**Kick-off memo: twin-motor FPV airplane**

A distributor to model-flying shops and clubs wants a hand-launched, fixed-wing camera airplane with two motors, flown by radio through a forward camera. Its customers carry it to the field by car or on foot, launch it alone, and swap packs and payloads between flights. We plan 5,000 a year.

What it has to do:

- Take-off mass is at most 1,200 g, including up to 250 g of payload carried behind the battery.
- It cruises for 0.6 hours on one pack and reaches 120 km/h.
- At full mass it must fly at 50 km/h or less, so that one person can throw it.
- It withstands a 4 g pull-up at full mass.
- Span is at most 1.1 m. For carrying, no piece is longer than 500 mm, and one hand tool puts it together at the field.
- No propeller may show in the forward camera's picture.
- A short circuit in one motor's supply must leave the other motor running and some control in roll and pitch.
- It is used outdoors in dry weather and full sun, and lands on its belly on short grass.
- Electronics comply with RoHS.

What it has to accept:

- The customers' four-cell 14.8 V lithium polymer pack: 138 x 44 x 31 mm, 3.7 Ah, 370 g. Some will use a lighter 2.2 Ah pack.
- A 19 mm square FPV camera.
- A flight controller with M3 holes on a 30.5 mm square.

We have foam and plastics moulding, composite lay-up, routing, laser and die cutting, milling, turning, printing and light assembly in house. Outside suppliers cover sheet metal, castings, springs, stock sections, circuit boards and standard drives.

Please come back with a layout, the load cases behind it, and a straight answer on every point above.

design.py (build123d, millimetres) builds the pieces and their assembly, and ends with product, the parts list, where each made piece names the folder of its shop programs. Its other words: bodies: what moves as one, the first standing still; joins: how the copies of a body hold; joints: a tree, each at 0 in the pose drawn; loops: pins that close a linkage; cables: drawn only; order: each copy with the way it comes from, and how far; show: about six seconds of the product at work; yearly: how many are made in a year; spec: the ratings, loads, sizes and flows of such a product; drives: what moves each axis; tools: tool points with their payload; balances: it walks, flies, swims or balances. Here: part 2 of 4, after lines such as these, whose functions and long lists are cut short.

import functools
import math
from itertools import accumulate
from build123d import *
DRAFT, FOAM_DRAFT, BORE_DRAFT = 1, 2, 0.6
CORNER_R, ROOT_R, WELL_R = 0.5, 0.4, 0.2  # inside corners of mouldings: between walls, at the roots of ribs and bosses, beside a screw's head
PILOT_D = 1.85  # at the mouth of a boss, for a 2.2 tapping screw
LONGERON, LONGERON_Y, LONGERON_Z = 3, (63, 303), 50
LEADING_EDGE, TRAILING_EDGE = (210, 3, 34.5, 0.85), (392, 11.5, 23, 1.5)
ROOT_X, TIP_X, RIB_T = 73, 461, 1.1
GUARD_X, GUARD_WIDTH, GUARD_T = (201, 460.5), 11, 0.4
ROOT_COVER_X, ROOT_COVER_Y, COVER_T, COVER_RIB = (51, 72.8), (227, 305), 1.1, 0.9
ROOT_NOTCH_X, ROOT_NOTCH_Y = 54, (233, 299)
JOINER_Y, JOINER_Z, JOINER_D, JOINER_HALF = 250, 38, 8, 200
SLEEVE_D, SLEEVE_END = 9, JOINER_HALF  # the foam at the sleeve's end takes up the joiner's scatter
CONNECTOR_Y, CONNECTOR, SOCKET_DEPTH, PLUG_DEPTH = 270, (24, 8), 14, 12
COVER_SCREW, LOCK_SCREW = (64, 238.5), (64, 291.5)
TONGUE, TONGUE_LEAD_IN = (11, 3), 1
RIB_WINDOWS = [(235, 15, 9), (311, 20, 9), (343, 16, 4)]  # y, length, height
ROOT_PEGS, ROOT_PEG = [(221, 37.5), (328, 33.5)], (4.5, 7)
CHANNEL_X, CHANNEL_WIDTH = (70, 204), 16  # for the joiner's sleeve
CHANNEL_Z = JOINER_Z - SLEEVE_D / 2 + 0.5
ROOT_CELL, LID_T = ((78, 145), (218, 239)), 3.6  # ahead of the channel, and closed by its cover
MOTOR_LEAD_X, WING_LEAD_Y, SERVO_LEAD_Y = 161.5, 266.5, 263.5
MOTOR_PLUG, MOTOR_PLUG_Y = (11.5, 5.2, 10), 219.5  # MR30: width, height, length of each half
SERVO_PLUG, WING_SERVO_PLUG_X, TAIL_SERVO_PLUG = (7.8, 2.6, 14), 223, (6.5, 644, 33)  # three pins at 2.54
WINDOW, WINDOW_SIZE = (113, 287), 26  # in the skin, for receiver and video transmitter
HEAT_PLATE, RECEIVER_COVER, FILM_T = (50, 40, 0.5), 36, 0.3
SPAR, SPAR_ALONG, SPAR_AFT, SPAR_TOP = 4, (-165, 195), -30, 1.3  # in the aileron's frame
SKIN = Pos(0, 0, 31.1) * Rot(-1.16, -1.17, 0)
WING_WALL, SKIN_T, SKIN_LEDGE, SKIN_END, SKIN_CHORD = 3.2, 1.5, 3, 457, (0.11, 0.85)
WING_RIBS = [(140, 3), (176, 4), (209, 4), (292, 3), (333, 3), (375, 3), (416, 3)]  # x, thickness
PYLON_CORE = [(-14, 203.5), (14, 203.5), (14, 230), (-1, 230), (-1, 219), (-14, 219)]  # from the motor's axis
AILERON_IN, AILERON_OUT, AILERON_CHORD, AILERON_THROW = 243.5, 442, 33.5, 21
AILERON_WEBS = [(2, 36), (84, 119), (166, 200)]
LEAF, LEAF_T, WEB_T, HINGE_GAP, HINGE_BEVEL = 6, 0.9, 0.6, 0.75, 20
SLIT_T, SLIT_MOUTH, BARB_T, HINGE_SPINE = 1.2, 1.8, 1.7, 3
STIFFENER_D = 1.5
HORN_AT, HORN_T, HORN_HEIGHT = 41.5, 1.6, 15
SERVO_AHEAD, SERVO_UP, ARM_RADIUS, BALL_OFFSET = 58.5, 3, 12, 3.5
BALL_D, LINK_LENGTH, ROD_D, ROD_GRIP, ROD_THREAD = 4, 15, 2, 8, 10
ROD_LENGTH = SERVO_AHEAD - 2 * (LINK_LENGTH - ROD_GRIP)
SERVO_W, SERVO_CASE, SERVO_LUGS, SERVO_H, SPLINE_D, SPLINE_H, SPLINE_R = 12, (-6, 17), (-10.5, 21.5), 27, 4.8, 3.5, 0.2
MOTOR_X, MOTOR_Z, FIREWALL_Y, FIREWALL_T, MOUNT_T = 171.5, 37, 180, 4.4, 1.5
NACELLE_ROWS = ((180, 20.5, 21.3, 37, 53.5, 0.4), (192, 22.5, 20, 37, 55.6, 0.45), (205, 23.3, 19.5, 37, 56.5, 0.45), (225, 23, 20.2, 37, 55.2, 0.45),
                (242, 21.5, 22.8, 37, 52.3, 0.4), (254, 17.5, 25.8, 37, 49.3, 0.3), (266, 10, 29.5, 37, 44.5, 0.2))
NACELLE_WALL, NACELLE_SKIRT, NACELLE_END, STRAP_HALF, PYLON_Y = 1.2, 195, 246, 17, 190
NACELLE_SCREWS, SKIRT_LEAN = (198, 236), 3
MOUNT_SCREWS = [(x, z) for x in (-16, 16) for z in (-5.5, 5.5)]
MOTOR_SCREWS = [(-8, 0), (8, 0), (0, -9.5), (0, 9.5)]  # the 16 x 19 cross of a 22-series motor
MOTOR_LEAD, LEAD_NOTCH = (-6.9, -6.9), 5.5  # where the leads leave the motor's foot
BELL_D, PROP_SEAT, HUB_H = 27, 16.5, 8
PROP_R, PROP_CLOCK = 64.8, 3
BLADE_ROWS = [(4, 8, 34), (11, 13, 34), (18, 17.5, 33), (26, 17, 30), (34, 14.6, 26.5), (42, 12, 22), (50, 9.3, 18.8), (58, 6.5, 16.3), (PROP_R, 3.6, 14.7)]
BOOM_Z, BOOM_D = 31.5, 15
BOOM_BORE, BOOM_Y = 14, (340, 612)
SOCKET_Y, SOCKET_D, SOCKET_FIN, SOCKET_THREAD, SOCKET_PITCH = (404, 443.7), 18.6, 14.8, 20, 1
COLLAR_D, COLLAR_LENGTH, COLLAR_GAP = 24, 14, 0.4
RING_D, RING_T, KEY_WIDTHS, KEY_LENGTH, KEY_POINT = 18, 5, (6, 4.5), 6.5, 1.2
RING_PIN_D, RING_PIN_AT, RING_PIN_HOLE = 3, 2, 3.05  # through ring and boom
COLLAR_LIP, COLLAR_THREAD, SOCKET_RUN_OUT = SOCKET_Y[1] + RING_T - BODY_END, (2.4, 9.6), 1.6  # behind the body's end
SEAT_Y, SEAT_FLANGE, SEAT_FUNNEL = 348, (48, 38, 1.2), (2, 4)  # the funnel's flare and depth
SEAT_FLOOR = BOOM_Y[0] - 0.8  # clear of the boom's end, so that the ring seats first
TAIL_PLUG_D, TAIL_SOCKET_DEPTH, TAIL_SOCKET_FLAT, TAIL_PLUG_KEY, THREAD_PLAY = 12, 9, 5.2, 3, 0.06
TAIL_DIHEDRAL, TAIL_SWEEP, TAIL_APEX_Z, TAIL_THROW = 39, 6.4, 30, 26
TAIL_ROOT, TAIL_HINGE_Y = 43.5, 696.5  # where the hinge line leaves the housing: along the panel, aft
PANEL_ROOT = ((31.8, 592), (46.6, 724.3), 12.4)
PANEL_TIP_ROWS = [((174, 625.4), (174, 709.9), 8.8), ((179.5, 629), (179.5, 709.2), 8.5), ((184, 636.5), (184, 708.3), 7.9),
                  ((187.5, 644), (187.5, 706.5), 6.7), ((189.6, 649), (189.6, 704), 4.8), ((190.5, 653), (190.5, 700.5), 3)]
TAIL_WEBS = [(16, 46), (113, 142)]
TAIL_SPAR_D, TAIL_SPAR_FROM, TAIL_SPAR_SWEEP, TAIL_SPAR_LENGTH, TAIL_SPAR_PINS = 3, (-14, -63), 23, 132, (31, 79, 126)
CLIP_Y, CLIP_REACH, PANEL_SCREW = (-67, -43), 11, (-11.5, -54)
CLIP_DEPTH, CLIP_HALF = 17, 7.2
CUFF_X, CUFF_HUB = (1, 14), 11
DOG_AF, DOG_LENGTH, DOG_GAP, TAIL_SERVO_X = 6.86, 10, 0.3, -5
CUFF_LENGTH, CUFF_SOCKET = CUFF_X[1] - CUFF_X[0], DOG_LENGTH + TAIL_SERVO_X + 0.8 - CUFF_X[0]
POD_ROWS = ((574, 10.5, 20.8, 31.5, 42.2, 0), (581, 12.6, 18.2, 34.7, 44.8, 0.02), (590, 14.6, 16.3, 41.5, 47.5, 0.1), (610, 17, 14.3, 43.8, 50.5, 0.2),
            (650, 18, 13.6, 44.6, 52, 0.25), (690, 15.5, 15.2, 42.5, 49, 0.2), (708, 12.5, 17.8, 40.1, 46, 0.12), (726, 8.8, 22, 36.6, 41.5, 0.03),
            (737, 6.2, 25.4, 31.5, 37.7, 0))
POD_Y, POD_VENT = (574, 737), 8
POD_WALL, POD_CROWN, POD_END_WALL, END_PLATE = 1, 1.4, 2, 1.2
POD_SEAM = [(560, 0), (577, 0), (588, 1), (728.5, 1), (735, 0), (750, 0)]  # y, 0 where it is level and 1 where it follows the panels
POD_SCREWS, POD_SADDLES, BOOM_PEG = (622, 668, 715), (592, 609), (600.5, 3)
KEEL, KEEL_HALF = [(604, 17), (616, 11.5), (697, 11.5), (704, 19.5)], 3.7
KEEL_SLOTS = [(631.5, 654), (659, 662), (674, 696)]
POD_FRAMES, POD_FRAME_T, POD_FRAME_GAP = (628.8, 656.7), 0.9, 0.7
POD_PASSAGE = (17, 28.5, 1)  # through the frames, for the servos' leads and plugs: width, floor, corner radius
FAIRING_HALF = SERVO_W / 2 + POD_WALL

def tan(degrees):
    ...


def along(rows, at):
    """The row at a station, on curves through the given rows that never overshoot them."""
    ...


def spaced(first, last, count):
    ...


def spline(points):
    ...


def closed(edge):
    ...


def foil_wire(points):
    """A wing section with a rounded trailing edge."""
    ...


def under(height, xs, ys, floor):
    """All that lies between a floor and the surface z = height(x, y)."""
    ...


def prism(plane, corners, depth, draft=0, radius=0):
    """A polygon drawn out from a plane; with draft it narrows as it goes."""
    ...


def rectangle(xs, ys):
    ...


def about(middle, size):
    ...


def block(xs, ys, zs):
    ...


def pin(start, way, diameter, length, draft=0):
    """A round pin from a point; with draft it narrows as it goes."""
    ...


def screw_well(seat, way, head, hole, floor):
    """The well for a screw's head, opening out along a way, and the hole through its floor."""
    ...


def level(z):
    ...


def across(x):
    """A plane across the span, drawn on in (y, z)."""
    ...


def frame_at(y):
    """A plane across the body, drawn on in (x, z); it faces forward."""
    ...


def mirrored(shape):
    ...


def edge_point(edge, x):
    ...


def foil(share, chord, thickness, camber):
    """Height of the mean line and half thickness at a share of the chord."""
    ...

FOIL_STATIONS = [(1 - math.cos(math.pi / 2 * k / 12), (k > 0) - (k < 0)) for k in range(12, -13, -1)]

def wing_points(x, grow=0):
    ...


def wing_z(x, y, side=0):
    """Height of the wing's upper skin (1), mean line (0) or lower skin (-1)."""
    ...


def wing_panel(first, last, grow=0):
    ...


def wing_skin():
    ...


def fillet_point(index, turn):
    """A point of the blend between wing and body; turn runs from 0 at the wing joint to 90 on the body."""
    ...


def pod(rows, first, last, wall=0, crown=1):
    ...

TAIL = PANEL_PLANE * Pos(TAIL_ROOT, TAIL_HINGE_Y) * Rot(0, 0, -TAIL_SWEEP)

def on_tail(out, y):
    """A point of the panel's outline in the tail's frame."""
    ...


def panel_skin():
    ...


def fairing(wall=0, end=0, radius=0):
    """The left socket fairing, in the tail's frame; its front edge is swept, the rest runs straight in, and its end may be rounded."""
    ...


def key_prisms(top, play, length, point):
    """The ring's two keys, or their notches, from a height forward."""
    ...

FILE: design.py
def boom_ring_moulding():
    with BuildPart() as part:
        add(key_prisms(0, 0, KEY_LENGTH, KEY_POINT))
        add(pin((0, 0, 0), (0, 0, -1), RING_D - 0.2, KEY_LENGTH + 1, BORE_DRAFT), mode=Mode.INTERSECT)
        add(pin((0, 0, RING_T), (0, 0, -1), RING_D, RING_T, BORE_DRAFT))
        add(pin((0, 0, RING_T), (0, 0, -1), BOOM_D + 0.05, KEY_LENGTH + RING_T, -BORE_DRAFT), mode=Mode.SUBTRACT)
    return part.part


def make_boom_ring():
    with BuildPart() as part:
        add(boom_ring_moulding())
        add(pin((-RING_D, 0, RING_PIN_AT), (1, 0, 0), RING_PIN_HOLE, 2 * RING_D), mode=Mode.SUBTRACT)
    return part.part


def make_boom_collar():
    root, crest, (start, end) = SOCKET_THREAD / 2, (SOCKET_THREAD - 1.2 * SOCKET_PITCH) / 2, COLLAR_THREAD
    with BuildPart() as part:
        with BuildSketch(Plane.XZ):  # the counterbore in its mouth clears the run-out of the socket's thread
            Polygon((root + 0.25, COLLAR_GAP), (COLLAR_D / 2 + 0.2, COLLAR_GAP), (COLLAR_D / 2, COLLAR_LENGTH - 1), (COLLAR_D / 2 - 1, COLLAR_LENGTH),
                    (BOOM_D / 2 + 0.2, COLLAR_LENGTH), (BOOM_D / 2 + 0.2, COLLAR_LIP), (crest, COLLAR_LIP), (crest, end), (root, end),
                    (root, start), (root + 0.2, start), align=None)
        revolve(axis=Axis.Z)
        with PolarLocations(COLLAR_D / 2 + 1.1, 12, 15):  # finger flutes
            with Locations((0, 0, 2.5)):
                Cone(1.3, 1.7, COLLAR_LENGTH, align=(Align.CENTER, Align.CENTER, Align.MIN), mode=Mode.SUBTRACT)
    return part.part


def tail_socket_outline(play):
    """Round, with a flat that clocks it."""
    with BuildSketch() as outline:
        Circle((TAIL_PLUG_D + play) / 2)
        with Locations((0, TAIL_SOCKET_FLAT + play / 2)):
            Rectangle(TAIL_PLUG_D, 2, align=(Align.CENTER, Align.MIN), mode=Mode.SUBTRACT)
    return outline.sketch


def seat_bores():
    """Funnel, bore for the boom, pocket for the socket, and the hole in the lip that the socket is pushed against."""
    (flare, depth), mouth, floor, radius = SEAT_FUNNEL, SEAT_FLANGE[2], SEAT_FLOOR - SEAT_Y, (BOOM_D + 0.1) / 2
    with BuildPart() as part:
        with BuildSketch(Plane.XZ):
            Polygon((0, mouth), (radius + flare, mouth), (radius + 0.1, mouth - depth), (radius, floor), (0, floor), align=None)
        revolve(axis=Axis.Z)
        extrude(Pos(0, 0, floor - TAIL_SOCKET_DEPTH) * tail_socket_outline(0.05), amount=TAIL_SOCKET_DEPTH, taper=-BORE_DRAFT)
        add(pin((0, 0, floor - TAIL_SOCKET_DEPTH), (0, 0, -1), TAIL_PLUG_D - 2.5, 1.2, DRAFT))
    return part.part


def make_boom_seat():
    (width, height, thick), (flare, depth) = SEAT_FLANGE, SEAT_FUNNEL
    floor, outer, end = SEAT_FLOOR - SEAT_Y, BOOM_D / 2 + 1.4, SEAT_FLOOR - SEAT_Y - TAIL_SOCKET_DEPTH - 1.2
    with BuildPart() as part:
        with BuildSketch():
            with Locations((0, -1)):
                RectangleRounded(width, height, 9)
            with Locations((-15.5, 0), (15.5, 0)):  # air holes
                SlotOverall(20, 7, rotation=90, mode=Mode.SUBTRACT)
        extrude(amount=thick)
        with BuildSketch(Plane.XZ):
            Polygon((0, 0), (outer + flare - 0.4, 0), (outer + 0.1, thick - depth - 0.3), (outer, floor - 1.2), (TAIL_PLUG_D / 2 + 1.4, floor - 1.2),
                    (TAIL_PLUG_D / 2 + 1.25, end), (0, end), align=None)
        revolve(axis=Axis.Z)
        add(seat_bores(), mode=Mode.SUBTRACT)
    return part.part


# ---------------------------------------------------------------- hinges

def hinge_point(x):
    y = edge_point(TRAILING_EDGE, x).Y - AILERON_CHORD
    return Vector(x, y, wing_z(x, y))


HINGE_WAY = (hinge_point(AILERON_OUT) - hinge_point(AILERON_IN)).normalized()
AILERON = Plane(hinge_point(AILERON_IN), x_dir=HINGE_WAY, z_dir=HINGE_WAY.cross(Vector(0, 1, 0))).location


def hinge_side(way, first, last):
    """All that lies on one side (1 aft, -1 ahead) of a surface's bevelled edge; the edge stands off the hinge line the other way."""
    far, land = HINGE_GAP + 12 * tan(HINGE_BEVEL), SLIT_T / 2 + 0.7
    corners = [(-HINGE_GAP, land), (-far, 12 + land), (160, 12 + land), (160, -12 - land), (-far, -12 - land), (-HINGE_GAP, -land)]
    return prism(across(first), [(way * y, z) for y, z in corners], last - first)


def hinge_slit(way, first, last):
    """The slit for a hinge's leaves, in the surface aft of the hinge line (1) or ahead of it (-1); its mouth and its ends open out."""
    depth = HINGE_GAP + LEAF + 0.2
    flank = [(0, SLIT_MOUTH / 2), (HINGE_GAP, SLIT_MOUTH / 2), (HINGE_GAP + 1, SLIT_T / 2), (depth + 1, SLIT_T / 2)]
    section = prism(across(first - 3), [(way * y, z) for y, z in (*flank, *((y, -z) for y, z in flank[::-1]))], last - first + 6)
    return section & prism(level(-2), [(first - 2.5, 0), (last + 2.5, 0), (last + 0.3, way * depth), (first - 0.3, way * depth)], 4)


def hinge_strip(webs):
    """A pair of short leaves at each web, on a spine; they are pointed, barbed, and pierced for the glue."""
    first, last, barb = webs[0][0] + 1, webs[-1][1] - 1, HINGE_GAP + LEAF - 2.2
    quadrant = [(HINGE_GAP, WEB_T / 2), (HINGE_GAP, LEAF_T / 2), (barb, LEAF_T / 2), (barb + 0.1, BARB_T / 2), (HINGE_GAP + LEAF, WEB_T / 2)]
    upper = [*((-y, z) for y, z in quadrant[::-1]), *quadrant]
    with BuildPart() as part:
        add(block((first, last), (-HINGE_GAP - HINGE_SPINE, -HINGE_GAP), about(0, LEAF_T)))
        for start, end in webs:
            add(prism(across(start + 1), [*upper, *((y, -z) for y, z in upper[::-1])], end - start - 2))
            with Locations(*((x, way * (barb - 1.2)) for x in spaced(start + 6, end - 6, 3) for way in (1, -1))):
                Hole(0.8)
    return part.part


def make_aileron_hinge():
    return hinge_strip(AILERON_WEBS)


def make_tail_hinge():
    return hinge_strip(TAIL_WEBS)


# ---------------------------------------------------------------- wing

SERVO_X = HORN_AT - HORN_T / 2 - SPLINE_H
AILERON_SERVO = AILERON * Plane((SERVO_X, -SERVO_AHEAD, SERVO_UP), x_dir=(0, 0, -1), z_dir=(1, 0, 0)).location
SERVO_BAY = ((SERVO_X - SERVO_H - 1, HORN_AT + 5), (SERVO_LUGS[0] - SERVO_AHEAD - 1.2, SERVO_LUGS[1] - SERVO_AHEAD + 1.2))


def aileron_span(gap):
    """The strip of wing between the aileron's ends, which open out aft."""
    lean = 150 * tan(DRAFT) * math.copysign(1, gap)
    (x0, y0, _), (x1, y1, _) = hinge_point(AILERON_IN), hinge_point(AILERON_OUT)
    return prism(level(10), [(x0 - gap, y0 - 12), (x1 + gap, y1 - 12), (x1 + gap + lean, y1 + 138), (x0 - gap - lean, y0 + 138)], 50)


@functools.cache
def aileron_bay():
    """The room that the aileron and its hinge take from the wing."""
    room = (AILERON * hinge_side(1, -50, 240)).fuse(AILERON * hinge_slit(-1, AILERON_WEBS[0][0], AILERON_WEBS[-1][1]))
    return room & aileron_span(0.4)


def channel_plug(play=0):
    """The room for the foam strip that closes the spar channel, and for its lid under the root cell."""
    (_, end), (front, _) = ROOT_CELL
    lid = prism(level(25), rectangle((CHANNEL_X[0], end + SKIN_LEDGE - play), (front - SKIN_LEDGE + play, JOINER_Y - 3)), 11.5, 3, 3)
    strip = prism(level(15), rectangle((CHANNEL_X[0], CHANNEL_X[1] - play), about(JOINER_Y, CHANNEL_WIDTH - 2 * play)), CHANNEL_Z - 15, 3, 3)
    return strip + (lid - Pos(0, 0, LID_T) * wing_panel(ROOT_X - 10, end + 10))


def chord_y(x, share):
    lead, trail = edge_point(LEADING_EDGE, x).Y, edge_point(TRAILING_EDGE, x).Y
    return lead + (trail - lead) * share


def skin_outline(inset=0):
    """It lies behind the spar channel, and ahead of the aileron's hinge."""
    root, end, (front, back) = ROOT_X + RIB_T + 0.2 + inset, SKIN_END - inset, SKIN_CHORD
    corner, behind, step = CHANNEL_X[1] + 0.7 + inset, JOINER_Y + CHANNEL_WIDTH / 2 - 0.3 + inset, AILERON_IN - 4 - inset
    return [(root, behind), (corner, behind), *((x, chord_y(x, front) + inset) for x in (corner, end)),
            *((x, hinge_point(x).Y - LEAF - 2 - inset) for x in (end, step)), *((x, chord_y(x, back) - inset) for x in (step, root))]


def servo_window(margin):
    """Round the servo's bay, and the slot for its plug."""
    (x0, x1), (y0, y1) = SERVO_BAY
    bay = [tuple((AILERON * Pos(x, y)).position)[:2] for x, y in rectangle((x0 - margin, x1 + margin), (y0 - margin, y1 + margin))]
    return [bay, rectangle((WING_SERVO_PLUG_X - SERVO_PLUG[2] - 1 - margin, AILERON_IN + 5), about(SERVO_LEAD_Y, 5 + 2 * margin))]


def skin_recess():
    return SKIN * prism(level(SKIN_T), [(x - 3 * (x < ROOT_X + 3), y) for x, y in skin_outline(-0.2)], -8, -5)


def wing_cells():
    """The hollow between the upper skin and the sheet, less ribs and the blocks that hold servo and connector."""
    solid = [*(rectangle(about(x, thick - 0.7), (150, 400)) for x, thick in WING_RIBS), *servo_window(SKIN_LEDGE - 0.3),
             rectangle((ROOT_X - 5, ROOT_X + PLUG_DEPTH), about(CONNECTOR_Y, CONNECTOR[0] + 6))]
    with BuildPart() as part:
        add(prism(level(20), skin_outline(SKIN_LEDGE - 0.3), 35, FOAM_DRAFT))
        add([prism(level(19), corners, 37, -FOAM_DRAFT) for corners in solid], mode=Mode.SUBTRACT)
        add(prism(level(25), rectangle(*ROOT_CELL), 25, FOAM_DRAFT))
        add(Pos(0, 0, -WING_WALL) * wing_panel(ROOT_X, TIP_X), mode=Mode.INTERSECT)
    return part.solids()


def make_wing_skin():
    with BuildPart() as part:
        with BuildSketch():
            Polygon(*skin_outline(), align=None)
            for corners in servo_window(0):
                Polygon(*corners, align=None, mode=Mode.SUBTRACT)
            with Locations(WINDOW):
                RectangleRounded(WINDOW_SIZE, WINDOW_SIZE, 3, mode=Mode.SUBTRACT)
        extrude(amount=SKIN_T)
    return part.part


def sheet(width, length, thick):
    with BuildPart() as part:
        with BuildSketch():
            RectangleRounded(width, length, 3)
        extrude(amount=thick)
    return part.part


def make_transmitter_plate():
    """Carries the video transmitter over its window, and spreads its heat to the air."""
    return sheet(*HEAT_PLATE)


def make_receiver_cover():
    return sheet(RECEIVER_COVER, RECEIVER_COVER, FILM_T)


@functools.cache
def wing_pockets():
    """What is sunk into the wing from below."""
    def pocket(corners, roof, radius=0, place=Pos(), floor=15, draft=FOAM_DRAFT):
        return place * prism(level(roof), corners, floor - roof, -draft, radius)

    with BuildPart() as bed:  # for the joiner's sleeve
        with BuildSketch(across(ROOT_X - 3)):
            with Locations((JOINER_Y, JOINER_Z)):
                Circle(SLEEVE_D / 2 + 0.05)
                Trapezoid(SLEEVE_D + 0.1 + 14 * tan(3), 7, 90 - 3, align=(Align.CENTER, Align.MAX))
        extrude(amount=SLEEVE_END - ROOT_X + 3.1)
    aft, roof = -SERVO_AHEAD, SERVO_UP + SERVO_W / 2
    servo = [(SERVO_X - SERVO_H - 0.1, aft + SERVO_CASE[0] - 0.1), (SERVO_X - 10.2, aft + SERVO_CASE[0] - 0.1), (SERVO_X - 10.2, aft + SERVO_LUGS[0] - 0.3),
             (HORN_AT + 4, aft + SERVO_LUGS[0] - 0.3), (HORN_AT + 4, aft + 11), (SERVO_X - 3.8, aft + 11), (SERVO_X - 3.8, aft + SERVO_LUGS[1] + 0.3),
             (SERVO_X - 10.2, aft + SERVO_LUGS[1] + 0.3), (SERVO_X - 10.2, aft + SERVO_CASE[1] + 0.1), (SERVO_X - SERVO_H - 0.1, aft + SERVO_CASE[1] + 0.1)]
    return [*wing_cells(), skin_recess(), channel_plug(), bed.part,
            pocket(rectangle((ROOT_X - 3, ROOT_X + 2 * PLUG_DEPTH), about(CONNECTOR_Y, CONNECTOR[0] + 0.2)), JOINER_Z + CONNECTOR[1] / 2, draft=DRAFT),
            pocket(rectangle((ROOT_X - 3, ROOT_X + 2 * PLUG_DEPTH), (JOINER_Y, CONNECTOR_Y)), CHANNEL_Z, draft=FOAM_DRAFT),
            pocket(rectangle((100, 202), about(WING_LEAD_Y, 8)), JOINER_Z + 2),
            pocket(rectangle((196, 251), about(SERVO_LEAD_Y, 3)), JOINER_Z + 1),
            pocket(PYLON_CORE, MOTOR_Z + 12, place=Pos(MOTOR_X, 0, 0), draft=DRAFT),
            # The motor's leads pass over the sleeve
            *(pocket(rectangle(about(MOTOR_LEAD_X, width), ys), roof) for width, ys, roof in
              ((6.8, (PYLON_Y - 3, 232), CHANNEL_Z - 0.4), (MOTOR_PLUG[0] + 0.3, (MOTOR_PLUG_Y - 16.5, MOTOR_PLUG_Y + 11.5), CHANNEL_Z - 0.2),
               (7.6, (227, 246), JOINER_Z + 3), (6, (243, 257), JOINER_Z + SLEEVE_D / 2 + 2), (16, (254, 267), JOINER_Z + 4.5))),
            pocket(rectangle((SPAR_ALONG[0] - 4, SPAR_ALONG[1] + 1), about(SPAR_AFT, SPAR)), SPAR_TOP, place=AILERON, floor=-12, draft=2.5),
            pocket(servo, roof, place=AILERON, floor=-12, draft=2.5),
            *(pin((MOTOR_X, y, MOTOR_Z + 0.5), (0, 0, -1), 5.4, 22, -FOAM_DRAFT) for y in NACELLE_SCREWS)]


@functools.cache
def wing_wells():
    """What is sunk into the wing from above."""
    top = HORN_HEIGHT - 1.8
    slot = prism(level(20), rectangle(about(HORN_AT + 0.5, 17), about(-SERVO_AHEAD, 32)), -14, 6, 4)
    dimples = [Solid.make_cone(4.2, 0.6, 14, Plane((HORN_AT + way * 4, -SERVO_AHEAD, top), z_dir=(way, 0, 0))) for way in (1, -1)]
    trough = Solid.make_cone(4, 1.5, 28, Plane((HORN_AT + BALL_OFFSET - 0.5, 11 - SERVO_AHEAD, top), z_dir=(0, 1, 0)))
    return [*(AILERON * cut for cut in (slot, *dimples, trough)), *(pin((MOTOR_X, y, MOTOR_Z + 0.5), (0, 0, 1), 7.2, 22, -FOAM_DRAFT) for y in NACELLE_SCREWS)]


def pylon():
    lean = 25 * tan(FOAM_DRAFT)
    behind = prism(across(-30), [(PYLON_Y, MOTOR_Z), (PYLON_Y + lean, MOTOR_Z + 25), (280, MOTOR_Z + 25), (280, MOTOR_Z - 25), (PYLON_Y + lean, MOTOR_Z - 25)], 60)
    return Pos(MOTOR_X, 0, 0) * (pod(NACELLE_ROWS, FIREWALL_Y, NACELLE_ROWS[-1][0], NACELLE_WALL + 0.05) & behind)


@functools.cache
def wing_outside():
    with BuildPart() as part:
        add(wing_skin())
        add(pylon())
        split(bisect_by=across(ROOT_X + RIB_T), keep=Keep.TOP)
    return part.part


@functools.cache
def make_left_wing():
    with BuildPart() as part:
        add(wing_outside())
        add(aileron_bay(), mode=Mode.SUBTRACT)
        for cut in (*wing_pockets(), *wing_wells()):
            add(cut, mode=Mode.SUBTRACT)
    return part.part


def make_right_wing():
    return mirrored(make_left_wing())

@functools.cache
def make_left_spar_cover():
    with BuildPart() as part:
        add(wing_outside())
        add(channel_plug(0.15), mode=Mode.INTERSECT)
        add(pin((ROOT_X, JOINER_Y, JOINER_Z), (1, 0, 0), SLEEVE_D + 0.1, SLEEVE_END - ROOT_X + 0.1), mode=Mode.SUBTRACT)
    return part.part


def make_right_spar_cover():
    return mirrored(make_left_spar_cover())


def aileron_z(out, aft, side):
    """Height of the wing's skin in the aileron's frame."""
    point = (AILERON * Pos(out, aft)).position
    return wing_z(point.X, point.Y, side) - point.Z


HORN_FOOT = (8.8, 22.5)  # it goes through the aileron
AILERON_STIFFENER = (50, 195, 12)  # from, to, behind the hinge line


def horn_foot():
    return [(aft, aileron_z(HORN_AT, aft, -1) + 0.2) for aft in HORN_FOOT]


def stiffener_ends():
    first, last, aft = AILERON_STIFFENER
    return [Vector(out, aft, aileron_z(out, aft, -1) + STIFFENER_D / 2) for out in (first, last)]


def rod_groove(start, end):
    """A groove from below that takes a stiffening rod."""
    way = (end - start).normalized()
    plane = Plane(start - way * 0.5, x_dir=Vector(0, 0, 1).cross(way), z_dir=way)
    r = STIFFENER_D / 2
    return prism(plane, [(-r, r), (r, r), (r + 0.2, -4), (-r - 0.2, -4)], (end - start).length + 1)


def horn_slot():
    (y0, z0), (y1, z1) = horn_foot()
    return prism(across(HORN_AT - HORN_T / 2), [(y0, z0 - 1), (y1, z1 - 1), (y1 + 0.8, 10), (y0 - 0.8, 10)], HORN_T)


@functools.cache
def make_left_aileron():
    with BuildPart() as part:
        add(AILERON.inverse() * (wing_panel(AILERON_IN - 10, AILERON_OUT + 10) & aileron_span(-0.4)))
        add(hinge_side(-1, -30, 240), mode=Mode.SUBTRACT)
        add(hinge_slit(1, AILERON_WEBS[0][0], AILERON_WEBS[-1][1]), mode=Mode.SUBTRACT)
        add(horn_slot(), mode=Mode.SUBTRACT)
        add(rod_groove(*stiffener_ends()), mode=Mode.SUBTRACT)
    return part.part


def make_right_aileron():
    return mirrored(make_left_aileron())


def make_aileron_horn():
    """Drawn on the hinge line, X aft and Y up."""
    def skin(aft):
        return aft, aileron_z(HORN_AT, aft, 1) + 0.05

    with BuildPart() as part:
        with BuildSketch(level(-HORN_T / 2)):
            Polygon((-2.7, HORN_HEIGHT - 1.2), skin(3.5), skin(HORN_FOOT[0]), *horn_foot(), skin(HORN_FOOT[1]), skin(23.5), (23.5, skin(23.5)[1] + 1),
                    (2.1, HORN_HEIGHT + 2), align=None)
            with Locations((0, HORN_HEIGHT)):
                Circle(3)
                Circle(1.05, mode=Mode.SUBTRACT)
        extrude(amount=HORN_T)
    return part.part


def make_pushrod():
    with BuildPart() as part:  # M2 at both ends
        Cylinder(ROD_D / 2, ROD_LENGTH, align=(Align.CENTER, Align.CENTER, Align.MIN))
    return part.part


def make_servo_guard():
    return sheet(*(last - first + 2 * SKIN_LEDGE + 2 for first, last in SERVO_BAY), FILM_T)


GUARD = Plane(edge_point(LEADING_EDGE, GUARD_X[0]), x_dir=(1, -tan(LEADING_EDGE[1]), 0), z_dir=(0, 0, 1)).location
GUARD_LENGTH = GUARD_X[1] - GUARD_X[0]


def guard_skin(grow):
    """The wing in the guard's frame, whose X runs along the leading edge."""
    return GUARD.inverse() * wing_panel(GUARD_X[0] - 30, GUARD_X[1] + 30, grow)


@functools.cache
def make_left_edge_guard():
    with BuildPart() as part:
        with BuildSketch(level(-20)):
            Polygon((0, GUARD_WIDTH), (0.2, -3), (GUARD_LENGTH - 0.2, -3), (GUARD_LENGTH, GUARD_WIDTH), align=None)
        extrude(amount=40)
        add(guard_skin(GUARD_T + 0.05), mode=Mode.INTERSECT)
        add(guard_skin(0.05), mode=Mode.SUBTRACT)
    return part.part


def make_right_edge_guard():
    return mirrored(make_left_edge_guard())


def make_left_root_rib():
    with BuildPart() as part:
        add(Face(foil_wire(wing_points(ROOT_X, -0.1))))
        extrude(amount=RIB_T, dir=(1, 0, 0))
        with BuildSketch(across(ROOT_X)):  # tongue for the lock screw
            with Locations((LOCK_SCREW[1], JOINER_Z)):
                Rectangle(*TONGUE)
        extrude(amount=LOCK_SCREW[0] - 5 - ROOT_X, taper=BORE_DRAFT)
        chamfer(part.faces().sort_by(Axis.X)[0].edges(), TONGUE_LEAD_IN)
        add([pin((ROOT_X, y, z), (-1, 0, 0), *ROOT_PEG, FOAM_DRAFT) for y, z in ROOT_PEGS])
        with BuildSketch(across(ROOT_X)):
            with Locations((JOINER_Y, JOINER_Z)):
                Circle(SLEEVE_D / 2 + 0.05)
            with Locations((CONNECTOR_Y, JOINER_Z)):
                Rectangle(CONNECTOR[0] + 0.1, CONNECTOR[1] + 0.1)
            for y, length, height in RIB_WINDOWS:
                with Locations((y, wing_z(ROOT_X, y))):
                    SlotOverall(length, height, rotation=-4)
        extrude(amount=RIB_T, mode=Mode.SUBTRACT)
        add(lock_hole(), mode=Mode.SUBTRACT)
    return part.part


def lock_hole(length=8):
    return pin((*LOCK_SCREW, JOINER_Z - TONGUE[1] / 2), (0, 0, 1), 3.4, length)


def make_right_root_rib():
    return mirrored(make_left_root_rib())


@functools.cache
def blend_rows(side):
    """The blend's skin as rows along X, one for each station of the wing's section."""
    stations = [k for k, (_, s) in enumerate(FOIL_STATIONS) if s == side]
    return [[tuple(fillet_point(k, turn)) for turn in spaced(88, 0, 8)] for k in stations[1:-1]]


def blend_z(x, y, side):
    """Height of the blend's upper (1) or lower (-1) skin."""
    x = min(max(x, ROOT_COVER_X[0] + 1), ROOT_X)
    return along(sorted(along(rows, x)[1:] for rows in blend_rows(side)), y)[1]


def under_blend(side, lift, margin=1, floor=JOINER_Z):
    """All between the joint of the root covers and the blend's skin, lifted by so much."""
    xs, ys = (spaced(a - margin, b + margin, 7) for a, b in (ROOT_COVER_X, ROOT_COVER_Y))
    return under(lambda x, y: blend_z(x, y, side) + side * lift, xs, ys, floor)


def root_cover(side):
    """Plate and walls of the upper (1) or lower (-1) cover; between them they hold joiner and connector."""
    outer = ROOT_COVER_X[1]
    with BuildPart() as part:
        add(under_blend(side, COVER_T + 0.1))
        add(prism(level(15), rectangle(ROOT_COVER_X, ROOT_COVER_Y), 45, radius=6.5), mode=Mode.INTERSECT)
        add(under_blend(side, 0.1), mode=Mode.SUBTRACT)
        walls = [prism(level(JOINER_Z), rectangle(about(x, COVER_RIB), ys), side * 18, -BORE_DRAFT, 0.3) for x, ys in
                 ((outer - 1.1, (ROOT_NOTCH_Y[0] + 1, ROOT_NOTCH_Y[1] - 1)), (61.6, (JOINER_Y - 6, CONNECTOR_Y + CONNECTOR[0] / 2 + 3)))]
        bosses = [pin((*COVER_SCREW, JOINER_Z), (0, 0, side), 4.8 if side > 0 else 6.8, 18, -BORE_DRAFT),
                  pin((*LOCK_SCREW, JOINER_Z + side * TONGUE[1] / 2), (0, 0, side), 7.6 if side > 0 else 8.6, 18, -BORE_DRAFT)]
        add([shape & under_blend(side, 0.8) for shape in (*walls, *bosses)])
        fillet(part.edges(Select.NEW), ROOT_R)
        add(pin((50, JOINER_Y, JOINER_Z), (1, 0, 0), JOINER_D + 0.1, 30), mode=Mode.SUBTRACT)
        with BuildSketch(across(58)):
            with Locations((CONNECTOR_Y, JOINER_Z)):
                RectangleRounded(CONNECTOR[0] + 0.4, CONNECTOR[1] + 0.4, ROOT_R)  # the socket floats, to find the plug
            with Locations((LOCK_SCREW[1], JOINER_Z)):
                Rectangle(TONGUE[0] + 0.3, TONGUE[1])
        extrude(amount=20, mode=Mode.SUBTRACT)
        with BuildSketch(across(outer - 1.05)):  # the slot flares toward the wing
            with Locations((LOCK_SCREW[1], JOINER_Z)):
                Rectangle(TONGUE[0] + 0.3, TONGUE[1])
        extrude(amount=1.2 * TONGUE_LEAD_IN, taper=-40, mode=Mode.SUBTRACT)
    return part.part


@functools.cache
def make_left_upper_root_cover():
    with BuildPart() as part:
        add(root_cover(1))
        add(pin((*COVER_SCREW, JOINER_Z), (0, 0, 1), PILOT_D, 7.8, BORE_DRAFT), mode=Mode.SUBTRACT)
        add(pin((*LOCK_SCREW, JOINER_Z + TONGUE[1] / 2), (0, 0, 1), 4.02, 5, BORE_DRAFT), mode=Mode.SUBTRACT)
    return part.part


def root_screw_wells():
    return [screw_well((*COVER_SCREW, JOINER_Z - 2.5), (0, 0, -1), 4.6, 2.5, 2.5), screw_well((*LOCK_SCREW, JOINER_Z - 4.5), (0, 0, -1), 6.1, 3.4, 4.5 - TONGUE[1] / 2)]


@functools.cache
def make_left_lower_root_cover():
    with BuildPart() as part:
        add(root_cover(-1))
        add(root_screw_wells(), mode=Mode.SUBTRACT)
    return part.part


def make_right_upper_root_cover():
    return mirrored(make_left_upper_root_cover())


def make_right_lower_root_cover():
    return mirrored(make_left_lower_root_cover())


# ---------------------------------------------------------------- nacelle

def nacelle_plan(side):
    """The outline of the upper (1) or lower (-1) shell: a skirt round the front and a strap on the wing."""
    with BuildPart() as part:
        with BuildSketch(level(MOTOR_Z - side)):
            with BuildLine():
                Polyline((0, FIREWALL_Y - 5), (26, FIREWALL_Y - 5), (26, NACELLE_SKIRT), (21.5, NACELLE_SKIRT))
                Spline((21.5, NACELLE_SKIRT), (18.8, 201.5), (STRAP_HALF, 217), (STRAP_HALF - 0.5, 232), (11, 242.5), (0, NACELLE_END), tangents=((-0.7, 1), (-1, 0)))
                mirror(about=Plane.YZ)
            make_face()
        extrude(amount=25, dir=(0, tan(SKIRT_LEAN), side))
    return part.part


def firewall_pins(side):
    return [pin((x, FIREWALL_Y - 1, MOTOR_Z + z), (0, 1, 0), 1.75, FIREWALL_T + 1.5) for x, z in MOUNT_SCREWS if z * side > 0]


def nacelle_room(wall):
    """The firewall is thick only at its sides, where the mount's screws go in."""
    lean, (y, thin) = 25 * tan(DRAFT), (FIREWALL_Y + thick * wall / NACELLE_WALL for thick in (FIREWALL_T, MOUNT_T))
    behind = prism(across(-30), [(y, MOTOR_Z), (y + lean, MOTOR_Z + 25), (280, MOTOR_Z + 25), (280, MOTOR_Z - 25), (y + lean, MOTOR_Z - 25)], 60)
    middle = [prism(level(MOTOR_Z), rectangle(about(0, 26.6), (thin, PYLON_Y)), side * 25, DRAFT) for side in (1, -1)]
    return pod(NACELLE_ROWS, FIREWALL_Y, NACELLE_ROWS[-1][0], wall) & behind.fuse(*middle).clean()


def firewall_window():
    return pin((0, FIREWALL_Y - 1, MOTOR_Z), (0, 1, 0), 26, FIREWALL_T + 2)


def nacelle_skin():
    return pod(NACELLE_ROWS, FIREWALL_Y, NACELLE_ROWS[-1][0])


def nacelle_bosses(side):
    return [pin((0, y, MOTOR_Z), (0, 0, side), 6.8 if side > 0 else 4.8, 22, -BORE_DRAFT) for y in NACELLE_SCREWS]


def nacelle_shell(side):
    with BuildPart() as part:
        add(nacelle_skin())
        add(nacelle_plan(side), mode=Mode.INTERSECT)
        add(nacelle_room(NACELLE_WALL), mode=Mode.SUBTRACT)
        split(bisect_by=level(MOTOR_Z), keep=Keep.TOP if side > 0 else Keep.BOTTOM)
        add([boss & nacelle_room(NACELLE_WALL / 2) for boss in nacelle_bosses(side)])
        add([firewall_window(), *firewall_pins(side)], mode=Mode.SUBTRACT)
    return part.part


def nacelle_wells():
    """Screw wells and the ribbing across the strap."""
    return [*(screw_well((0, y, MOTOR_Z + 2.5), (0, 0, 1), 4.6, 2.5, 2.5) for y in NACELLE_SCREWS),
            *(pin((-13, y, along(NACELLE_ROWS, y)[4] + 2.7), (1, 0, 0), 6, 26) for y in spaced(209, 227, 4))]


def nacelle_pilot_holes():
    return [pin((0, y, MOTOR_Z), (0, 0, -1), PILOT_D, MOTOR_Z - along(NACELLE_ROWS, y)[2] - 2, BORE_DRAFT) for y in NACELLE_SCREWS]


@functools.cache
def make_upper_nacelle_shell():
    with BuildPart() as part:
        add(nacelle_shell(1))
        add(nacelle_wells(), mode=Mode.SUBTRACT)
    return part.part


@functools.cache
def make_lower_nacelle_shell():
    with BuildPart() as part:
        add(nacelle_shell(-1))
        add(nacelle_pilot_holes(), mode=Mode.SUBTRACT)
    return part.part


MOUNT_SIZE, MOUNT_CORNER = (39.5, 28), 7
MOUNT_HOLES = [((0, 0), 7), *((at, 2.4) for at in MOUNT_SCREWS)]
# Slots take the motor's cross either way round: on the right side the plate is turned over and the motor a quarter turn, so that its leads lie inboard
MOUNT_SLOTS, MOUNT_SLOT = [[(x * r, y * r) for r in (MOTOR_SCREWS[1][0], MOTOR_SCREWS[3][1])] for x, y in ((1, 0), (0, 1), (-1, 0), (0, -1))], 3.2


def make_motor_mount():
    with BuildPart() as part:
        with BuildSketch():
            RectangleRounded(*MOUNT_SIZE, MOUNT_CORNER)
            for at, diameter in MOUNT_HOLES:
                with Locations(at):
                    Circle(diameter / 2, mode=Mode.SUBTRACT)
            for start, end in MOUNT_SLOTS:
                SlotCenterPoint((Vector(start) + Vector(end)) / 2, end, MOUNT_SLOT, mode=Mode.SUBTRACT)
            with Locations((MOTOR_LEAD[0], MOTOR_LEAD[1] + LEAD_NOTCH / 2)):  # open to the edge, so that the leads are laid in with their plug on
                RectangleRounded(LEAD_NOTCH, MOUNT_SIZE[1], 2, align=(Align.CENTER, Align.MAX), mode=Mode.SUBTRACT)
        extrude(amount=MOUNT_T)
    return part.part


# ---------------------------------------------------------------- tail

# A panel's origin is the root of its spar, toward which the foam shrinks
TAIL_PANEL, TAIL_SPAR = TAIL * Pos(*TAIL_SPAR_FROM), Rot(0, 0, TAIL_SPAR_SWEEP) * Rot(0, 90, 0)
FROM_HINGE = Pos(*TAIL_SPAR_FROM).inverse()
TAIL_SERVO = TAIL * Plane((TAIL_SERVO_X, 0, 0), x_dir=(0, 0, 1), z_dir=(1, 0, 0)).location
TAIL_STIFFENER = (CUFF_X[1] - 6, 126, 10)  # from, to, behind the hinge line
CUFF_POCKET = [(6.6, -3.75), (28.3, -1.75), (28.3, 1.75), (6.6, 3.75)]


def panel_half(out, aft):
    """Half the panel's thickness."""
    ends = [(on_tail(*lead), on_tail(*trail), thick) for lead, trail, thick in (PANEL_ROOT, PANEL_TIP_ROWS[0])]
    t = out / ends[1][1].X
    lead, trail, thick = (a + (b - a) * t for a, b in zip(*ends))
    chord = trail.Y - lead.Y
    return foil((aft - lead.Y) / chord, chord, thick / chord, 0)[1]


def tail_stiffener_ends():
    first, last, aft = TAIL_STIFFENER
    return [Vector(out, aft, STIFFENER_D / 2 - panel_half(out, aft)) for out in (first, last)]


@functools.cache
def ruddervator_bay():
    """The room that ruddervator, cuff and hinge take from the panel."""
    notch = prism(level(-12), [(-5, -CUFF_HUB / 2 - 0.8), (CUFF_X[1] + 0.7, -CUFF_HUB / 2 - 0.8), (CUFF_X[1] + 1, 5), (-5, 5)], 24)
    return FROM_HINGE * hinge_side(1, -5, 160).fuse(hinge_slit(-1, TAIL_WEBS[0][0], TAIL_WEBS[-1][1]), notch).clean()


def spar_pin_marks():
    """Slots left by the pins that hold the spar in the mould."""
    return [Rot(0, 0, TAIL_SPAR_SWEEP) * prism(level(-0.6), rectangle(about(at, 1.3), about(0, 6.5)), -8, -FOAM_DRAFT) for at in TAIL_SPAR_PINS]


@functools.cache
def tail_panel_outside():
    lean = 10 * tan(FOAM_DRAFT)
    with BuildPart() as part:
        add(FROM_HINGE * panel_skin())
        add(FROM_HINGE * prism(frame_at(40), [(0.1, 0), (0.1 + lean, 10), (-5, 10), (-5, -10), (0.1 + lean, -10)], 160), mode=Mode.SUBTRACT)  # draft on the root
        add(ruddervator_bay(), mode=Mode.SUBTRACT)
        add(spar_pin_marks(), mode=Mode.SUBTRACT)
    return part.part


@functools.cache
def make_left_tail_panel():
    with BuildPart() as part:
        add(tail_panel_outside())
        add(TAIL_SPAR * make_tail_spar(), mode=Mode.SUBTRACT)
    return part.part


def make_right_tail_panel():
    return mirrored(make_left_tail_panel())


@functools.cache
def make_left_ruddervator():
    with BuildPart() as part:
        add(panel_skin())
        add(hinge_side(-1, -5, 160), mode=Mode.SUBTRACT)
        with BuildSketch(level(-10)):  # the tongue that enters the cuff
            Polygon((-5, -5), (CUFF_X[1] + 0.3, -5), (CUFF_X[1] + 0.1, CUFF_POCKET[0][0] + 0.2), (CUFF_X[0] + 1.6, CUFF_POCKET[0][0] + 0.4),
                    (CUFF_X[0] + 1.6, 35), (-5, 35), align=None)
        extrude(amount=20, mode=Mode.SUBTRACT)
        add(hinge_slit(1, TAIL_WEBS[0][0], TAIL_WEBS[-1][1]), mode=Mode.SUBTRACT)
        add(rod_groove(*tail_stiffener_ends()), mode=Mode.SUBTRACT)
    return part.part


def make_right_ruddervator():
    return mirrored(make_left_ruddervator())


def cuff_hollows():
    """The pocket for the ruddervator's tongue, and the cored hub."""
    return [prism(level(CUFF_LENGTH), [(z, y) for y, z in CUFF_POCKET], 1.5 - CUFF_LENGTH, BORE_DRAFT),
            pin((0, 0, CUFF_LENGTH), (0, 0, -1), CUFF_HUB - 3, CUFF_LENGTH - CUFF_SOCKET - 1.3, DRAFT)]


def make_ruddervator_cuff():
    """Z runs out along the hinge line, Y aft."""
    with BuildPart() as part:
        with BuildSketch(level(CUFF_LENGTH)):
            Circle(CUFF_HUB / 2)
            Polygon((-5.3, 0), (5.3, 0), (2.6, 29.3), (-2.6, 29.3), align=None)
        extrude(amount=-CUFF_LENGTH, taper=BORE_DRAFT)
        add(cuff_hollows(), mode=Mode.SUBTRACT)
        with BuildSketch():  # the drive dog's taper seats in this socket without backlash
            RegularPolygon(DOG_AF / 2 - (CUFF_X[0] - TAIL_SERVO_X - DOG_GAP) * tan(BORE_DRAFT) + 0.005, 6, major_radius=False)
        extrude(amount=CUFF_SOCKET, taper=BORE_DRAFT, mode=Mode.SUBTRACT)
    return part.part


def spline_outline():
    """The 20-tooth output of a 9 g servo, with rounded crests."""
    with BuildSketch() as outline:
        Polygon(*(Vector(SPLINE_D / 2 + 0.05 - 0.3 * (k % 2), 0).rotate(Axis.Z, 9 * k) for k in range(40)), align=None)
        fillet(outline.vertices().group_by(lambda corner: round(Vector(corner).length, 2))[-1], SPLINE_R)
    return outline.sketch


@functools.cache
def spline_teeth():
    """Their ends are bevelled down to the root."""
    with BuildPart() as part:
        extrude(spline_outline(), amount=SPLINE_H)
        with BuildSketch(Plane.XZ) as bevel:
            Polygon((0, 0), (SPLINE_D / 2 + 0.6, 0), (SPLINE_D / 2 + 0.6, SPLINE_H - 1), (SPLINE_D / 2 - 0.4, SPLINE_H), (0, SPLINE_H), align=None)
            fillet(bevel.vertices().group_by(Axis.Y)[-1].sort_by(Axis.X)[-1], SPLINE_R)
        revolve(axis=Axis.Z, mode=Mode.INTERSECT)
    return part.part


def make_drive_dog():
    with BuildPart() as part:
        with BuildSketch(level(DOG_GAP)):
            RegularPolygon(DOG_AF / 2, 6, major_radius=False)
        extrude(amount=DOG_LENGTH, taper=BORE_DRAFT)
        chamfer(part.faces().sort_by(Axis.Z)[-1].edges(), 0.4)
        add(spline_teeth(), mode=Mode.SUBTRACT)
        add(screw_well((0, 0, SPLINE_H + HORN_T), (0, 0, 1), 4.4, 2.2, SPLINE_H), mode=Mode.SUBTRACT)
    return part.part


def panel_screw_hole(first, last, diameter):
    return pin((*PANEL_SCREW, first), (0, 0, 1), diameter, last - first)


@functools.cache
def make_left_panel_clip():
    half, wall = SERVO_W / 2 - 0.05, 1.4
    with BuildPart() as part:
        with BuildSketch(across(0)):  # the tongue
            Polygon(*rectangle(CLIP_Y, (-half, half)), align=None)
        extrude(amount=-CLIP_DEPTH, taper=BORE_DRAFT)
        with BuildSketch(across(0)):
            for heights in (about(0, TAIL_SPAR_D + 0.4), (TAIL_SPAR_D / 2 + wall, half - wall)):  # the slot for the spar, and coring
                Polygon(*rectangle((CLIP_Y[0] + wall, CLIP_Y[1] - wall), heights), align=None)
        extrude(amount=-CLIP_DEPTH, taper=BORE_DRAFT, mode=Mode.SUBTRACT)
        for side in (1, -1):  # jaws on both faces of the panel
            jaw = [(CLIP_Y[0], side * 6.25), (CLIP_Y[1], side * 6.1), (CLIP_Y[1], side * CLIP_HALF), (CLIP_Y[0], side * CLIP_HALF)]
            add(prism(across(0), jaw, CLIP_REACH, BORE_DRAFT))
            add(block((0, 0.8), CLIP_Y, sorted((side * (half - wall), side * 6.5))))
        add(panel_screw_hole(-half - 1, -1, 4), mode=Mode.SUBTRACT)
    return part.part


def make_right_panel_clip():
    return mirrored(make_left_panel_clip())


def both_sides(shape):
    placed = TAIL * shape
    return [placed, mirrored(placed)]


def keel():
    return prism(across(-5), KEEL, 10) & prism(level(KEEL[1][1]), rectangle(about(0, 2 * KEEL_HALF), (590, 720)), 9, -5)


@functools.cache
def housing(side):
    """The tail housing as one lump with rounded valleys, for the upper (1) shell or, with its keel, for the lower (-1)."""
    with BuildPart() as part:
        add(pod(POD_ROWS, *POD_Y))
        if side < 0:
            add(keel())
            fillet(part.edges(Select.NEW), CORNER_R)
        add(both_sides(fairing()))
        fillet(part.edges(Select.NEW).filter_by(lambda edge: edge.length > FAIRING_HALF / 2), CORNER_R)
    return part.part


def housing_frames(grow=0):
    """They run from socket to socket, and carry the lower shell's walls where the panels' tongues bear on them."""
    (width, floor, corner), gap, depth = POD_PASSAGE, POD_FRAME_GAP - grow, 34
    apex, top = TAIL_APEX_Z + (FAIRING_HALF - POD_WALL - gap) / math.cos(math.radians(TAIL_DIHEDRAL)), POD_FRAME_T / 2 + grow
    foot = top + depth * tan(BORE_DRAFT)
    section = [(-top, 0), (top, 0), (foot, -depth), (-foot, -depth)]
    side = [(width / 2 - grow + rise * tan(DRAFT), floor + grow + rise) for rise in (0, depth)]
    passage = prism(frame_at(POD_Y[1]), [*side, *((-x, z) for x, z in side[::-1])], POD_Y[1] - POD_Y[0], radius=corner)
    ends = both_sides(block((-END_PLATE - gap, 50), (-200, 100), (-50, 50)))
    return [Solid.make_loft([Wire.make_polygon([(x, y + aft, apex + abs(x) * tan(TAIL_DIHEDRAL) + up) for aft, up in section])
                             for x in (-TAIL_ROOT, 0, TAIL_ROOT)], ruled=True).cut(passage, *ends) for y in POD_FRAMES]


@functools.cache
def below_seam(side, end):
    """All below the seam of the upper (1) or lower (-1) shell, as far out as so much beyond the panels' roots; each shell's posts and frames reach across it."""
    sections = []
    for y, share in POD_SEAM:
        apex = BOOM_Z + (TAIL_APEX_Z - BOOM_Z) * share
        edge = apex + 90 * tan(TAIL_DIHEDRAL) * share
        sections.append(Wire.make_polygon([(0, y, apex), (90, y, edge), (90, y, -30), (-90, y, -30), (-90, y, edge)]))
    below = Solid.make_loft(sections, ruled=True).cut(*both_sides(block((end, 150), (-200, 100), (-150, 40))))
    posts = block(about(0, 12), (POD_SCREWS[0] - 4.5, POD_SCREWS[-1] + 4.5), about(BOOM_Z, 9))
    return below - posts if side > 0 else below + [posts, *housing_frames(0.3)]


def boom_peg():
    """Keys the boom."""
    return pin((0, BOOM_PEG[0], BOOM_Z - BOOM_BORE / 2 + 1), (0, 0, -1), BOOM_PEG[1] - 0.15, 13, -BORE_DRAFT)


def housing_bores(past=1):
    return [pin((0, POD_Y[0] - past, BOOM_Z), (0, 1, 0), BOOM_D + 0.1, BOOM_Y[1] - POD_Y[0] + past) - boom_peg(),
            pin((0, POD_Y[1] + past, BOOM_Z), (0, -1, 0), POD_VENT, POD_END_WALL + 1 + past)]


def servo_stops():
    """Posts that take each servo's torque and keep its place."""
    feet = [(TAIL * Pos(TAIL_SERVO_X - 15, aft, -SERVO_W / 2)).position for aft in (-SERVO_CASE[1] - 1.7, -SERVO_CASE[0] + 1.7)]
    posts = [pin(foot + Vector(0, 0, 5), (0, 0, -1), 2.4, 7, -DRAFT) for foot in feet]
    return [*posts, *map(mirrored, posts)]


def housing_posts(side):
    """Screw bosses, frames, saddles for the boom and webs for the servos' sockets, in the upper (1) or lower (-1) shell."""
    x, y, z = TAIL_SERVO_PLUG
    webs = [prism(level(z + 2), rectangle(about(hand * (x - SERVO_PLUG[1] / 2 - 0.52), 0.9), (y - 12, y - 3)), -26, -BORE_DRAFT) for hand in (1, -1)]
    saddles = [prism(level(BOOM_Z + (6.8 if side > 0 else -1)), rectangle(about(0, 9 if side > 0 else 20), about(y, 1.3 if side > 0 else 1.1)), side * 22, -BORE_DRAFT) for y in POD_SADDLES]
    bosses = [pin((0, y, BOOM_Z), (0, 0, side), 4.8 if side > 0 else 6.8, 24, -BORE_DRAFT) for y in POD_SCREWS]
    return [*saddles, *bosses, *([*webs, boom_peg(), *servo_stops(), *housing_frames()] if side < 0 else [])]


def keel_slots():
    with BuildPart() as slots:
        add([prism(level(KEEL[1][1] + 1.2), rectangle(about(0, 5), ys), 8, -3, 1) for ys in KEEL_SLOTS])
        fillet(slots.edges().group_by(Axis.Z)[0], CORNER_R)
    return slots.solids()


@functools.cache
def housing_room(side):
    """The room in the upper (1) or lower (-1) shell, round its posts; only the upper has plates that close the fairings."""
    with BuildPart() as part:
        add(pod(POD_ROWS, *POD_Y, POD_WALL, POD_CROWN / POD_WALL))
        add(block(about(0, 50), (POD_Y[0] + POD_END_WALL, POD_Y[1] - POD_END_WALL), (0, 60)), mode=Mode.INTERSECT)
        fillet(part.faces().filter_by(GeomType.PLANE).edges(), CORNER_R)
        add(both_sides(fairing(POD_WALL, -END_PLATE, CORNER_R * (side > 0))))
        add(housing_posts(side), mode=Mode.SUBTRACT)
        fillet(part.edges(Select.NEW), ROOT_R)
        if side < 0:
            add(keel_slots())
    return part.part


def end_plate_notches(end=1):
    dog = pin((-END_PLATE - 1, 0, 0), (1, 0, 0), 9, END_PLATE + 1 + end) + block((-END_PLATE - 1, end), about(0, 8.6), (-9, 0))
    return [*both_sides(dog), *both_sides(block((-END_PLATE - 1, end), (CLIP_Y[0] - 0.15, CLIP_Y[1] + 0.15), (-9, SERVO_W / 2)))]


def housing_pilot_holes():
    return [pin((0, y, BOOM_Z), (0, 0, 1), PILOT_D, min(along(POD_ROWS, y)[4] - BOOM_Z - 2, 17), BORE_DRAFT) for y in POD_SCREWS]


def housing_screw_wells():
    return [screw_well((0, y, BOOM_Z - 2.5), (0, 0, -1), 4.6, 2.5, 2.5) for y in POD_SCREWS]


def make_upper_tail_shell():
    with BuildPart() as part:
        add(housing(1))
        add(housing_room(1), mode=Mode.SUBTRACT)
        add(below_seam(1, -END_PLATE), mode=Mode.SUBTRACT)
        add([*housing_bores(), *end_plate_notches(), *housing_pilot_holes()], mode=Mode.SUBTRACT)
    return part.part


def make_lower_tail_shell():
    with BuildPart() as part:
        add(housing(-1))
        add(housing_room(-1), mode=Mode.SUBTRACT)
        add(below_seam(-1, -END_PLATE), mode=Mode.INTERSECT)
        add([*housing_bores(), *housing_screw_wells()], mode=Mode.SUBTRACT)
        add(both_sides(panel_screw_hole(-FAIRING_HALF - 1, -4, 3.4)), mode=Mode.SUBTRACT)
    return part.part


# ---------------------------------------------------------------- bought: carbon stock

ON_FLOOR = (Align.CENTER, Align.CENTER, Align.MIN)
SLEEVE_LENGTH, SPAR_LENGTH = SLEEVE_END - ROOT_X, SPAR_ALONG[1] - SPAR_ALONG[0]


def tube(diameter, bore, length):
    with BuildPart() as part:
        with BuildSketch():
            Circle(diameter / 2)
            if bore:
                Circle(bore / 2, mode=Mode.SUBTRACT)
        extrude(amount=length)
    return part.part


def square_tube(side, bore, length):
    with BuildPart() as part:
        with BuildSketch():
            Rectangle(side, side)
            Circle(bore / 2, mode=Mode.SUBTRACT)
        extrude(amount=length)
    return part.part


def make_boom():
    with BuildPart() as part:
        add(tube(BOOM_D, BOOM_BORE, BOOM_Y[1] - BOOM_Y[0]))
        add(pin((0, 0, BOOM_PEG[0] - BOOM_Y[0]), (0, 1, 0), BOOM_PEG[1], BOOM_D), mode=Mode.SUBTRACT)
        # Cut in one jig with that hole: the hole for the ring's pin, and the notch that clocks the plug
        add(pin((-BOOM_D, 0, SOCKET_Y[1] + RING_PIN_AT - BOOM_Y[0]), (1, 0, 0), RING_PIN_HOLE, 2 * BOOM_D), mode=Mode.SUBTRACT)
        add(block(about(0, TAIL_PLUG_KEY + 0.05), (-BOOM_D, 0), (0, TAIL_PLUG_KEY)), mode=Mode.SUBTRACT)
        chamfer(part.edges().filter_by(GeomType.CIRCLE).group_by(Axis.Z)[0].sort_by(SortBy.RADIUS)[-1], 0.3)
    return part.part


def make_boom_pin():
    return tube(RING_PIN_D, 0, RING_D - 0.5)


def make_wing_joiner():
    with BuildPart() as part:
        add(tube(JOINER_D, JOINER_D - 2, 2 * JOINER_HALF))
        chamfer(part.edges().filter_by(GeomType.CIRCLE).group_by(SortBy.RADIUS)[-1], 0.5)
    return part.part


def make_joiner_sleeve():
    return tube(SLEEVE_D, JOINER_D + 0.1, SLEEVE_LENGTH)


def make_wing_spar():
    return square_tube(SPAR, 3, SPAR_LENGTH)


def make_longeron():
    return square_tube(LONGERON, 2, LONGERON_Y[1] - LONGERON_Y[0])


def make_tail_spar():
    return tube(TAIL_SPAR_D, 0, TAIL_SPAR_LENGTH)


def make_stiffener(ends):
    return tube(STIFFENER_D, 0, (ends[1] - ends[0]).length)

# ---------------------------------------------------------------- bought: drives

MOTOR_FOOT, MOTOR_BEARINGS, STATOR_Z, SHAFT_END = 4, (0.8, 8.8), (6.5, 10.5), 32.5


def make_motor_base():
    with BuildPart() as part:
        with BuildSketch():
            Circle(BELL_D / 2 - 0.7)
            with PolarLocations(14.5, 2, 45):
                Circle(4, mode=Mode.SUBTRACT)
            SlotCenterPoint(Vector(MOTOR_LEAD) * 1.5, MOTOR_LEAD, LEAD_NOTCH, mode=Mode.SUBTRACT)  # for the leads
            with Locations(*MOTOR_SCREWS):
                Circle(1.5, mode=Mode.SUBTRACT)
        extrude(amount=MOTOR_FOOT)
        Cylinder(4.5, MOTOR_BEARINGS[1] + 3, align=ON_FLOOR)
        Hole(3.5)
    return part.part


def make_motor_winding():
    with BuildPart() as part:  # 22 x 4 stator with twelve wound teeth
        with BuildSketch(level(STATOR_Z[0])):
            Circle(5.6)
            with PolarLocations(8, 12):
                Rectangle(5.8, 1.6)
            Circle(4.5, mode=Mode.SUBTRACT)
        extrude(amount=STATOR_Z[1] - STATOR_Z[0])
        with BuildSketch(level(STATOR_Z[0] - 1.6)):
            with PolarLocations(8.1, 12):
                RectangleRounded(4.2, 2.9, 0.8)
        extrude(amount=STATOR_Z[1] - STATOR_Z[0] + 3.2)
    return part.part


def make_motor_bearing():
    return tube(7, 3.04, 3)


def make_motor_bell():
    radius = BELL_D / 2
    with BuildPart() as part:
        with BuildSketch(Plane.XZ):
            Polygon((0, -0.6), (2.6, -0.6), (2.6, 0.7), (1.5, 0.7), (1.5, 11.9), (3, 11.9), (3, 13.6), (radius - 1, 12.6), (radius - 1, MOTOR_FOOT + 0.5),
                    (radius, MOTOR_FOOT + 0.5), (radius, 13.4), (radius - 1.2, 14.4), (5.5, 15.6), (5.5, PROP_SEAT), (2.5, PROP_SEAT),
                    (2.5, SHAFT_END - 0.5), (2, SHAFT_END), (0, SHAFT_END), align=None)
        revolve(axis=Axis.Z)
        with BuildSketch(level(STATOR_Z[0] - 0.5)):  # fourteen magnets
            with PolarLocations(radius - 1.55, 14):
                Rectangle(1.4, 4)
        extrude(amount=5)
        with BuildSketch(level(12.3)):  # cooling windows
            with PolarLocations(9, 5, 18):
                Trapezoid(9, 5, 62, rotation=90)
        extrude(amount=4, mode=Mode.SUBTRACT)
    return part.part


def blade():
    """A blade along Y whose leading edge is forward and toward -X."""
    sections = []
    for radius, chord, pitch in BLADE_ROWS:
        way, up = (Vector(v).rotate(Axis.Y, pitch) for v in ((1, 0, 0), (0, 0, 1)))
        lead, thick = Vector(3 * radius / PROP_R - 4.5, radius, -way.Z * chord / 2), 0.7 + 1.4 * (1 - radius / PROP_R) ** 2
        sections.append(closed(spline([lead + way * chord * s + up * (0.14 * chord * s * (1 - s) + side * thick * math.sqrt(s) * (1.25 - s))
                                       for s, side in FOIL_STATIONS[::2]])))
    return Solid.make_loft(sections)


@functools.cache
def make_left_propeller():
    with BuildPart() as part:
        Cylinder(6.5, HUB_H)
        with PolarLocations(0, 3):
            add(blade())
        Hole(2.53)
    return part.part


def make_right_propeller():
    return mirrored(make_left_propeller())


def make_servo_case():
    with BuildPart() as part:
        with BuildSketch(level(-SERVO_H)):
            Polygon(*rectangle(about(0, SERVO_W), SERVO_CASE), align=None)
        extrude(amount=SERVO_H - 4)
        with BuildSketch(level(-10)):  # lugs, their holes 28 apart
            Polygon(*rectangle(about(0, SERVO_W), SERVO_LUGS), align=None)
            with Locations((0, SERVO_LUGS[0] + 2), (0, SERVO_LUGS[1] - 2)):
                Circle(1, mode=Mode.SUBTRACT)
        extrude(amount=2)
        with BuildSketch():  # gear cap
            Circle(5.7)
            with Locations((0, 6)):
                Circle(2.8)
        extrude(amount=-4)
        with BuildSketch():
            Circle(SPLINE_D / 2 + 0.03)
        extrude(amount=-6, mode=Mode.SUBTRACT)
    return part.part


def make_servo_output():
    with BuildPart() as part:
        with BuildSketch():
            Circle(SPLINE_D / 2)
        extrude(amount=-5.95)
        add(spline_teeth())
        with Locations((0, 0, SPLINE_H)):
            Hole(1, 5)
    return part.part
